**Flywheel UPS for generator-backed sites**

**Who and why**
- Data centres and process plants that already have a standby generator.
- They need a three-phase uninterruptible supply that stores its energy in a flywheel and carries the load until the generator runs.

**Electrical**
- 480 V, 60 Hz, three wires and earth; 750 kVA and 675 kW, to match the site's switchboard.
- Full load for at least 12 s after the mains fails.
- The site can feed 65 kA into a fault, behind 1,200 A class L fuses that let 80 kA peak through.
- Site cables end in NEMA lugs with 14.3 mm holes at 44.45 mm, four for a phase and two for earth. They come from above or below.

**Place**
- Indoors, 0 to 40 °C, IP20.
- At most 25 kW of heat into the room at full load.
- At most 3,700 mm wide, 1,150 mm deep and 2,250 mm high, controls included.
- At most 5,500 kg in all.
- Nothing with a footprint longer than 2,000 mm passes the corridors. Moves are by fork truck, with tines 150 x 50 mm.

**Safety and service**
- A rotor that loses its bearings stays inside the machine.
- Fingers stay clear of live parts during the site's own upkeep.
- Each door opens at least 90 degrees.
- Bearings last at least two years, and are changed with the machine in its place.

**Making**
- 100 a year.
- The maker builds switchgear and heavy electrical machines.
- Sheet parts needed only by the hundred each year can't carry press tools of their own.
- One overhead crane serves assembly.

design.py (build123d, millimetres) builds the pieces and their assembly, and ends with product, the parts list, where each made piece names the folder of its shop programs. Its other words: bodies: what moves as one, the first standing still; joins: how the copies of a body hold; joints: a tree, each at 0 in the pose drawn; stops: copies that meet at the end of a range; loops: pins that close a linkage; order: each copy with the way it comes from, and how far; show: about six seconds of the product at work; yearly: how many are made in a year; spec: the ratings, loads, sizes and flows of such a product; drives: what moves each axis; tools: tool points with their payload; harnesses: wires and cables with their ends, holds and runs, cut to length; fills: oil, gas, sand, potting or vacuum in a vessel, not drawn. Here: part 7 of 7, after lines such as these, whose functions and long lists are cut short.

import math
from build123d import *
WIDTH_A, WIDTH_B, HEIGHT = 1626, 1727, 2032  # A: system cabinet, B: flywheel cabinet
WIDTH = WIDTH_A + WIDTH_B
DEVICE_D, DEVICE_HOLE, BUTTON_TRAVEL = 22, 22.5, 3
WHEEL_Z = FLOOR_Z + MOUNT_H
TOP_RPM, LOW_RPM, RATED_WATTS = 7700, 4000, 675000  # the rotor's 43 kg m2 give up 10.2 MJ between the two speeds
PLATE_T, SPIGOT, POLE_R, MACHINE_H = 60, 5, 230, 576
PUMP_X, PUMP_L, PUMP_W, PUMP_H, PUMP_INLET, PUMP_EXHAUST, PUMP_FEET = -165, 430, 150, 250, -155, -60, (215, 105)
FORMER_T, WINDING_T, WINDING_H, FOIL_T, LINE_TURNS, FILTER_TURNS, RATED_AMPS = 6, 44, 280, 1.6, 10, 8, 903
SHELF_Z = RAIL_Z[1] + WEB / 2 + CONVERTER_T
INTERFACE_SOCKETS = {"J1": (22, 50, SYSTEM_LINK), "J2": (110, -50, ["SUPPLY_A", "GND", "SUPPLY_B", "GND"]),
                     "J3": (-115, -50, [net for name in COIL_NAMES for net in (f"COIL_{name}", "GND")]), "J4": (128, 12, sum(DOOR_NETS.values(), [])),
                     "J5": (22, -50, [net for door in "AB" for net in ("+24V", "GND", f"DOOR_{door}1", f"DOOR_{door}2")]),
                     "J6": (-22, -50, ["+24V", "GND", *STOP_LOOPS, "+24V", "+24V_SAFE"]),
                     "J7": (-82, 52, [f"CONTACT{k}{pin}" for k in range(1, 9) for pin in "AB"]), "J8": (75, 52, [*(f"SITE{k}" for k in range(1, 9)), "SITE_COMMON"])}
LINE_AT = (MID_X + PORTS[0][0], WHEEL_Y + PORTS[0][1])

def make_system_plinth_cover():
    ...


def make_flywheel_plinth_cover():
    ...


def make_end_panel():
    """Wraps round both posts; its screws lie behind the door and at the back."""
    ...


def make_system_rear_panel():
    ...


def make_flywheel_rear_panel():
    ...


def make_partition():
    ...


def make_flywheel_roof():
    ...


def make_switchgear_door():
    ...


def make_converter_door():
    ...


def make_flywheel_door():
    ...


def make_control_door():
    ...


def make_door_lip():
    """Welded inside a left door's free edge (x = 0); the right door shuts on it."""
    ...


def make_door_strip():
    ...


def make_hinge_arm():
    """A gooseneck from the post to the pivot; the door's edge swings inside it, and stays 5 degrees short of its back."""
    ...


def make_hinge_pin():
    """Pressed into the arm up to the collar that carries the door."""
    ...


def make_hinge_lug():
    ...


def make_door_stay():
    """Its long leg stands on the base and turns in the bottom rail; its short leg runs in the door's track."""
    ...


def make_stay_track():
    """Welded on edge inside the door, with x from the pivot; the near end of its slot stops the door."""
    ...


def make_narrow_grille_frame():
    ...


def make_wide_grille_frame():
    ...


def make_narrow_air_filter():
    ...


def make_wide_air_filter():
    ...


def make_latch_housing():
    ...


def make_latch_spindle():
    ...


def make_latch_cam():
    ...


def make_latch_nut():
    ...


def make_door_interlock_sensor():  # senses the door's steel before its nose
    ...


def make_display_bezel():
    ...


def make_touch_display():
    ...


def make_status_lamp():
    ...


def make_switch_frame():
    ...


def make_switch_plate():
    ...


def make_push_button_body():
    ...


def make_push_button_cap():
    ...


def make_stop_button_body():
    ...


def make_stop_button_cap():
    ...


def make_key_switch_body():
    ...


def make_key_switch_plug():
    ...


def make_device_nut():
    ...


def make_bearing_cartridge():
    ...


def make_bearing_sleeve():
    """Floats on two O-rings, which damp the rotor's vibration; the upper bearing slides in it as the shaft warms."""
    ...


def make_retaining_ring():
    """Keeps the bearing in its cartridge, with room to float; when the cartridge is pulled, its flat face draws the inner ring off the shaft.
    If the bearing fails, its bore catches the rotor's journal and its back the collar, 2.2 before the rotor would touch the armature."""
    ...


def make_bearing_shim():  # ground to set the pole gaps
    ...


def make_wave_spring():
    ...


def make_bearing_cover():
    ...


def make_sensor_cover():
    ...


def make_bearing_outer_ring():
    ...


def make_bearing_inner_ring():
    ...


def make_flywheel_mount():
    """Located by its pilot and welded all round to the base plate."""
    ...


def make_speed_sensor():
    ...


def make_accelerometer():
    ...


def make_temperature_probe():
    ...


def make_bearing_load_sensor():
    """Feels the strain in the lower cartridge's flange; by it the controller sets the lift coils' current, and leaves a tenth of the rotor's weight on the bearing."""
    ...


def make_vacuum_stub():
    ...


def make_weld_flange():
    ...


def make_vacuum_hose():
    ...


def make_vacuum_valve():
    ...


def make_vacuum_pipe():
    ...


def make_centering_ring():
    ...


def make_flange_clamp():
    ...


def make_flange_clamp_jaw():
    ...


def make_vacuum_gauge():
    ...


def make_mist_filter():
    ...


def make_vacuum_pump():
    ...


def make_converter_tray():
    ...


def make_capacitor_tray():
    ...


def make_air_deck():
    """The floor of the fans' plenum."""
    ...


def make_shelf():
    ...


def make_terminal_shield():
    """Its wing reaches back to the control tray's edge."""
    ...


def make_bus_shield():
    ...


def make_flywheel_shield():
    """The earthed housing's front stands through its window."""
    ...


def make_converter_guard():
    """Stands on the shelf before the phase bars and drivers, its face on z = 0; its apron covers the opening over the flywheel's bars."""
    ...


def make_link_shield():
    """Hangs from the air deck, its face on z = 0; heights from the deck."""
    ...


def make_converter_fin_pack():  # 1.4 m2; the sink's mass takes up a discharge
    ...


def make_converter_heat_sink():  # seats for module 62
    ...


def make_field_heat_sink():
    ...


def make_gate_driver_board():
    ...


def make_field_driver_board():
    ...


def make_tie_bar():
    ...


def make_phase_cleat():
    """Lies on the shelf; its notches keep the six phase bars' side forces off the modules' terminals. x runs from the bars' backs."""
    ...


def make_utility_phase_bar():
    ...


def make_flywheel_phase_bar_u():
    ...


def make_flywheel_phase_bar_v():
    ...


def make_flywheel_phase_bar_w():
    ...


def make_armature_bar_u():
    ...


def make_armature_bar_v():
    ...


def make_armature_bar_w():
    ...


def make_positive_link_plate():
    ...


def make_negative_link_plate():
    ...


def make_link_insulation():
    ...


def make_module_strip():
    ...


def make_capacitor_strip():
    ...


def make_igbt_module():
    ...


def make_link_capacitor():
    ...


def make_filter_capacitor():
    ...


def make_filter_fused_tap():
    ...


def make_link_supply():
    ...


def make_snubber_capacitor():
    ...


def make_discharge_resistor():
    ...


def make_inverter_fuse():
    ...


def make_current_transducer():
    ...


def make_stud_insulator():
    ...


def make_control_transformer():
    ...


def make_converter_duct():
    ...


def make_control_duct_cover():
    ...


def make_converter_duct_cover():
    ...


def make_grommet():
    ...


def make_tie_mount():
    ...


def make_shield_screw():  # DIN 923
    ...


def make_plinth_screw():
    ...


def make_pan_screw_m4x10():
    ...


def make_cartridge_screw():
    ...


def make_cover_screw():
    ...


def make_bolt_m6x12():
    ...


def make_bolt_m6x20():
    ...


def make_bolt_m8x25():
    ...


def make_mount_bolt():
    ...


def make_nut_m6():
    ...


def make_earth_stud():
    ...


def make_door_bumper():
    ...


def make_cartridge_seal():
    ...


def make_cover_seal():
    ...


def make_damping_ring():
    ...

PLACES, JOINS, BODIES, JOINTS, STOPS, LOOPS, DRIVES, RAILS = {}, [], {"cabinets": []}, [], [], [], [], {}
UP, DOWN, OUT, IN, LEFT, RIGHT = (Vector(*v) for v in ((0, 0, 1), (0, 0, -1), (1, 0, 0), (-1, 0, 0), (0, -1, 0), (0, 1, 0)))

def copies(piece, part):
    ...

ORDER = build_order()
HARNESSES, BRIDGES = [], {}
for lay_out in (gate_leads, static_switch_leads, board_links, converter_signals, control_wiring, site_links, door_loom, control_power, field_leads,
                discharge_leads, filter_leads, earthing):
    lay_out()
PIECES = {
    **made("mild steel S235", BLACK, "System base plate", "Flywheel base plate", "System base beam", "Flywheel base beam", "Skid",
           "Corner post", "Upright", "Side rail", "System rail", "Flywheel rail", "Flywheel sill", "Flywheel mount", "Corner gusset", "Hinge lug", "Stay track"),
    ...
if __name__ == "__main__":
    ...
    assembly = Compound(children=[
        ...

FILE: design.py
        *copies("Bearing inner ring", make_bearing_inner_ring()),  # Bearing inner ring
        *copies("Bearing cartridge", make_bearing_cartridge()),  # Bearing cartridge
        *copies("Bearing sleeve", make_bearing_sleeve()),  # Bearing sleeve
        *copies("Damping ring", make_damping_ring()),  # Damping ring
        *copies("Bearing shim", make_bearing_shim()),  # Bearing shim
        *copies("Bearing outer ring", make_bearing_outer_ring()),  # Bearing outer ring
        *copies("Retaining ring", make_retaining_ring()),  # Retaining ring
        *copies("Cover screw", make_cover_screw()),  # Cover screw
        *copies("Cartridge seal", make_cartridge_seal()),  # Cartridge seal
        *copies("Cartridge screw", make_cartridge_screw()),  # Cartridge screw
        *copies("Cover seal", make_cover_seal()),  # Cover seal
        *copies("Temperature probe", make_temperature_probe()),  # Temperature probe
        *copies("Bearing load sensor", make_bearing_load_sensor()),  # Bearing load sensor
        *copies("Wave spring", make_wave_spring()),  # Wave spring
        *copies("Bearing cover", make_bearing_cover()),  # Bearing cover
        *copies("Sensor cover", make_sensor_cover()),  # Sensor cover
        *copies("Speed sensor", make_speed_sensor()),  # Speed sensor
        *copies("Accelerometer", make_accelerometer()),  # Accelerometer
        *copies("Vacuum stub", make_vacuum_stub()),  # Vacuum stub
        *copies("Stud insulator", make_stud_insulator()),  # Stud insulator
        *copies("Armature bar U", make_armature_bar_u()),  # Armature bar U
        *copies("Armature bar V", make_armature_bar_v()),  # Armature bar V
        *copies("Armature bar W", make_armature_bar_w()),  # Armature bar W
        *copies("Flywheel mount", make_flywheel_mount()),  # Flywheel mount
        *copies("Tie mount", make_tie_mount()),  # Tie mount
        *copies("Mount bolt", make_mount_bolt()),  # Mount bolt
        *copies("Shelf", make_shelf()),  # Shelf
        *copies("Converter tray", make_converter_tray()),  # Converter tray
        *copies("Capacitor tray", make_capacitor_tray()),  # Capacitor tray
        *copies("Link capacitor", make_link_capacitor()),  # Link capacitor
        *copies("Converter heat sink", make_converter_heat_sink()),  # Converter heat sink
        *copies("Converter fin pack", make_converter_fin_pack()),  # Converter fin pack
        *copies("Field heat sink", make_field_heat_sink()),  # Field heat sink
        *copies("IGBT module", make_igbt_module()),  # IGBT module
        *copies("Gate driver board", make_gate_driver_board()),  # Gate driver board
        *copies("Field driver board", make_field_driver_board()),  # Field driver board
        *copies("Converter duct", make_converter_duct()),  # Converter duct
        *copies("Utility phase bar", make_utility_phase_bar()),  # Utility phase bar
        *copies("Current transducer", make_current_transducer()),  # Current transducer
        *copies("Filter fused tap", make_filter_fused_tap()),  # Filter fused tap
        *copies("Phase cleat", make_phase_cleat()),  # Phase cleat
        *copies("Link supply", make_link_supply()),  # Link supply
        *copies("Flywheel phase bar U", make_flywheel_phase_bar_u()),  # Flywheel phase bar U
        *copies("Flywheel phase bar V", make_flywheel_phase_bar_v()),  # Flywheel phase bar V
        *copies("Flywheel phase bar W", make_flywheel_phase_bar_w()),  # Flywheel phase bar W
        *copies("Bolt M6x20", make_bolt_m6x20()),  # Bolt M6x20
        *copies("Bolt M6x12", make_bolt_m6x12()),  # Bolt M6x12
        *copies("Positive link plate", make_positive_link_plate()),  # Positive link plate
        *copies("Link insulation", make_link_insulation()),  # Link insulation
        *copies("Negative link plate", make_negative_link_plate()),  # Negative link plate
        *copies("Module strip", make_module_strip()),  # Module strip
        *copies("Capacitor strip", make_capacitor_strip()),  # Capacitor strip
        *copies("Air deck", make_air_deck()),  # Air deck
        *copies("Discharge resistor", make_discharge_resistor()),  # Discharge resistor
        *copies("Snubber capacitor", make_snubber_capacitor()),  # Snubber capacitor
        *copies("Vacuum pipe", make_vacuum_pipe()),  # Vacuum pipe
        *copies("Weld flange", make_weld_flange()),  # Weld flange
        *copies("Vacuum pump", make_vacuum_pump()),  # Vacuum pump
        *copies("Vacuum gauge", make_vacuum_gauge()),  # Vacuum gauge
        *copies("Centering ring", make_centering_ring()),  # Centering ring
        *copies("Flange clamp jaw", make_flange_clamp_jaw()),  # Flange clamp jaw
        *copies("Flange clamp", make_flange_clamp()),  # Flange clamp
        *copies("Vacuum hose", make_vacuum_hose()),  # Vacuum hose
        *copies("Vacuum valve", make_vacuum_valve()),  # Vacuum valve
        *copies("Mist filter", make_mist_filter()),  # Mist filter
        *copies("Filter capacitor", make_filter_capacitor()),  # Filter capacitor
        *copies("Control transformer", make_control_transformer()),  # Control transformer
        *copies("Flywheel roof", make_flywheel_roof()),  # Flywheel roof
        *copies("Partition", make_partition()),  # Partition
        *copies("Bolt M8x25", make_bolt_m8x25()),  # Bolt M8x25
        *copies("Tie bar", make_tie_bar()),  # Tie bar
        *copies("Grommet", make_grommet()),  # Grommet
        *copies("Inverter fuse", make_inverter_fuse()),  # Inverter fuse
        *copies("Control duct cover", make_control_duct_cover()),  # Control duct cover
        *copies("Converter duct cover", make_converter_duct_cover()),  # Converter duct cover
        *copies("Bus shield", make_bus_shield()),  # Bus shield
        *copies("Shield screw", make_shield_screw()),  # Shield screw
        *copies("Terminal shield", make_terminal_shield()),  # Terminal shield
        *copies("Flywheel shield", make_flywheel_shield()),  # Flywheel shield
        *copies("Converter guard", make_converter_guard()),  # Converter guard
        *copies("Link shield", make_link_shield()),  # Link shield
        *copies("System rear panel", make_system_rear_panel()),  # System rear panel
        *copies("End panel", make_end_panel()),  # End panel
        *copies("Flywheel rear panel", make_flywheel_rear_panel()),  # Flywheel rear panel
        *copies("Door bumper", make_door_bumper()),  # Door bumper
        *copies("Door interlock sensor", make_door_interlock_sensor()),  # Door interlock sensor
        *copies("Hinge arm", make_hinge_arm()),  # Hinge arm
        *copies("Hinge pin", make_hinge_pin()),  # Hinge pin
        *copies("Switchgear door", make_switchgear_door()),  # Switchgear door
        *copies("Hinge lug", make_hinge_lug()),  # Hinge lug
        *copies("Earth stud", make_earth_stud()),  # Earth stud
        *copies("Nut M6", make_nut_m6()),  # Nut M6
        *copies("Stay track", make_stay_track()),  # Stay track
        *copies("Door stay", make_door_stay()),  # Door stay
        *copies("Door lip", make_door_lip()),  # Door lip
        *copies("Door strip", make_door_strip()),  # Door strip
        *copies("Narrow air filter", make_narrow_air_filter()),  # Narrow air filter
        *copies("Narrow grille frame", make_narrow_grille_frame()),  # Narrow grille frame
        *copies("Control door", make_control_door()),  # Control door
        *copies("Latch housing", make_latch_housing()),  # Latch housing
        *copies("Latch spindle", make_latch_spindle()),  # Latch spindle
        *copies("Latch cam", make_latch_cam()),  # Latch cam
        *copies("Latch nut", make_latch_nut()),  # Latch nut
        *copies("Touch display", make_touch_display()),  # Touch display
        *copies("Display bezel", make_display_bezel()),  # Display bezel
        *copies("Status lamp", make_status_lamp()),  # Status lamp
        *copies("Switch plate", make_switch_plate()),  # Switch plate
        *copies("Switch frame", make_switch_frame()),  # Switch frame
        *copies("Pan screw M4x10", make_pan_screw_m4x10()),  # Pan screw M4x10
        *copies("Stop button body", make_stop_button_body()),  # Stop button body
        *copies("Stop button cap", make_stop_button_cap()),  # Stop button cap
        *copies("Push button body", make_push_button_body()),  # Push button body
        *copies("Push button cap", make_push_button_cap()),  # Push button cap
        *copies("Key switch body", make_key_switch_body()),  # Key switch body
        *copies("Key switch plug", make_key_switch_plug()),  # Key switch plug
        *copies("Device nut", make_device_nut()),  # Device nut
        *copies("Converter door", make_converter_door()),  # Converter door
        *copies("Wide air filter", make_wide_air_filter()),  # Wide air filter
        *copies("Wide grille frame", make_wide_grille_frame()),  # Wide grille frame
        *copies("Flywheel door", make_flywheel_door()),  # Flywheel door
        *copies("System plinth cover", make_system_plinth_cover()),  # System plinth cover
        *copies("Plinth screw", make_plinth_screw()),  # Plinth screw
        *copies("Flywheel plinth cover", make_flywheel_plinth_cover()),  # Flywheel plinth cover
    ])

LATCHES = [joint["name"] for joint in JOINTS if joint["name"].endswith("latch")]
RUNNING = [drive["joint"] for drive in DRIVES]
product = {
    "name": "Flywheel UPS cabinet, 750 kVA",
    "yearly": 100,
    "pieces": PIECES,
    "bodies": BODIES,
    "joins": JOINS,
    "joints": sorted(JOINTS, key=lambda joint: joint["on"] != "cabinets"),
    "stops": STOPS,
    "loops": LOOPS,
    "drives": DRIVES,
    "tools": [],
    "fills": [{"in": "Housing shell-1", "of": "vacuum", "litres": 35}],
    "order": ORDER,
    # 480 V, 903 A (1200 A at most) from the input pads: bars to the contactors, static switches, inductors, converters and output pads; 50 A fuses and 16 mm2 to the filter capacitors.
    # 800 V DC, 850 A between the converters, charged through the input thyristors: the laminated link. The armature hangs on three legs by bars;
    #   the two field coils take 20 A (40 A for a discharge's last seconds) by 6 mm2 through a 30 A fuse and a chopper; the lift coils take 0.7 A through the second chopper,
    #   and the link supply 0.4 A, behind a 2 A fuse (Field leads); the discharge resistor takes 0.07 A (Discharge leads).
    # 480 V, 10 A from fused taps on each side of the bypass: a pair of fuses each for the two control supplies. The input side also feeds the three upper contactors' coils,
    #   2 A each while it pulls in, and the output side the fourth coil and the control transformer (Control power).
    # 230 V, 13 A from that transformer: a breaker for the nine fans, 6.3 A, and one for the pump, 2 A, by 1.5 mm2 (Control power, Shelf power, Roof power).
    #   If the fans stop, a thermostat on each static switch's sink, or a converter's thermistor, sends the load to the bypass contactor.
    # 24 V, 4 A from either control supply, fused on the interface board: contactors' control inputs, safety relay and door sensors (Control wiring); display, lamps,
    #   buttons and key (Door loom); controller (System link), and from it drivers, valve, gauge and sensors (Converter signals) and the firing board (Firing link).
    # 24 V, 3 A from the link supply, fused on the controller (Converter signals): through the modules' diodes the turning rotor keeps up the link, and so controls, field and lift.
    # The stop button opens the safety relay, which takes +24V_SAFE from all contactors, thyristors and both converters. Field and lift stay on:
    #   they unload the bearing, and their losses brake the rotor. The link is live until it has run down.
    # The door sensors only report to the controller, since the load must stay on; latches that need a tool, and the shields, keep hands from what is live.
    # Eight relay contacts and eight inputs of 24 V end at the site's terminal strip (Site links).
    "harnesses": [harness.words() for harness in HARNESSES],
    "show": [
        {"move": {"key switch": 90}, "seconds": 0.5},
        {"move": {"on line button": BUTTON_TRAVEL}, "seconds": 0.2},
        {"move": {"on line button": 0, **dict.fromkeys(LATCHES, 90)}, "seconds": 0.5},
        {"move": {"control door": 75, "flywheel door": 100}, "seconds": 1.2},
        {"move": {"switchgear door": 105, "converter door": 80}, "seconds": 1.2},
        {"move": {name: 4032 if name == "rotor" else 1440 for name in RUNNING}, "seconds": 3, "steady": True},
    ],
    "spec": {
        "size": [None, WIDTH, HEIGHT],
        "grams": 4976000,
        "volts": 480, "amps": RATED_AMPS, "hz": 60, "bil_kv": 4, "watts": RATED_WATTS, "watts_lost": 19800, "cooling": "AF", "ip": 20, "ambient": 40, "rpm": TOP_RPM,
        "ka": 65,  # behind the site's 1200 A class L fuses, which let 80 kA peak through; thyristors are replaced after such a fault
        "swap": {"pull": list(UP), "grip": "Bearing cartridge-2", "release": "Cartridge screw-7", "live": False, "tools": True},  # the bearings, every three years
        # The vacuum line: the air in it is thin, and the one bar presses from outside
        "flows": [{"of": "air", "bar": 1, "bore": 15, "in": [*LINE_AT, WHEEL_Z + MACHINE_H], "out": [PUMP_X, LINE_AT[1], SHELF_Z + PUMP_H - 10]}],
        "mates": [["Input pad-1", "NEMA pad 4"], ["Output pad-1", "NEMA pad 4"], ["Converter heat sink-1", "sink 62"], ["Thyristor heat sink-1", "sink 60"],
                  ["DIN rail-1", "DIN rail"], ["Switch plate-1", "22 mm hole"], ["Thyristor link-1", "bar 60x10"],
                  ["IGBT module-1", "module 62"], ["Thyristor module-1", "module 60"], ["Control breaker-1", "DIN foot"], ["Key switch body-1", "22 mm device"]],
    },
}
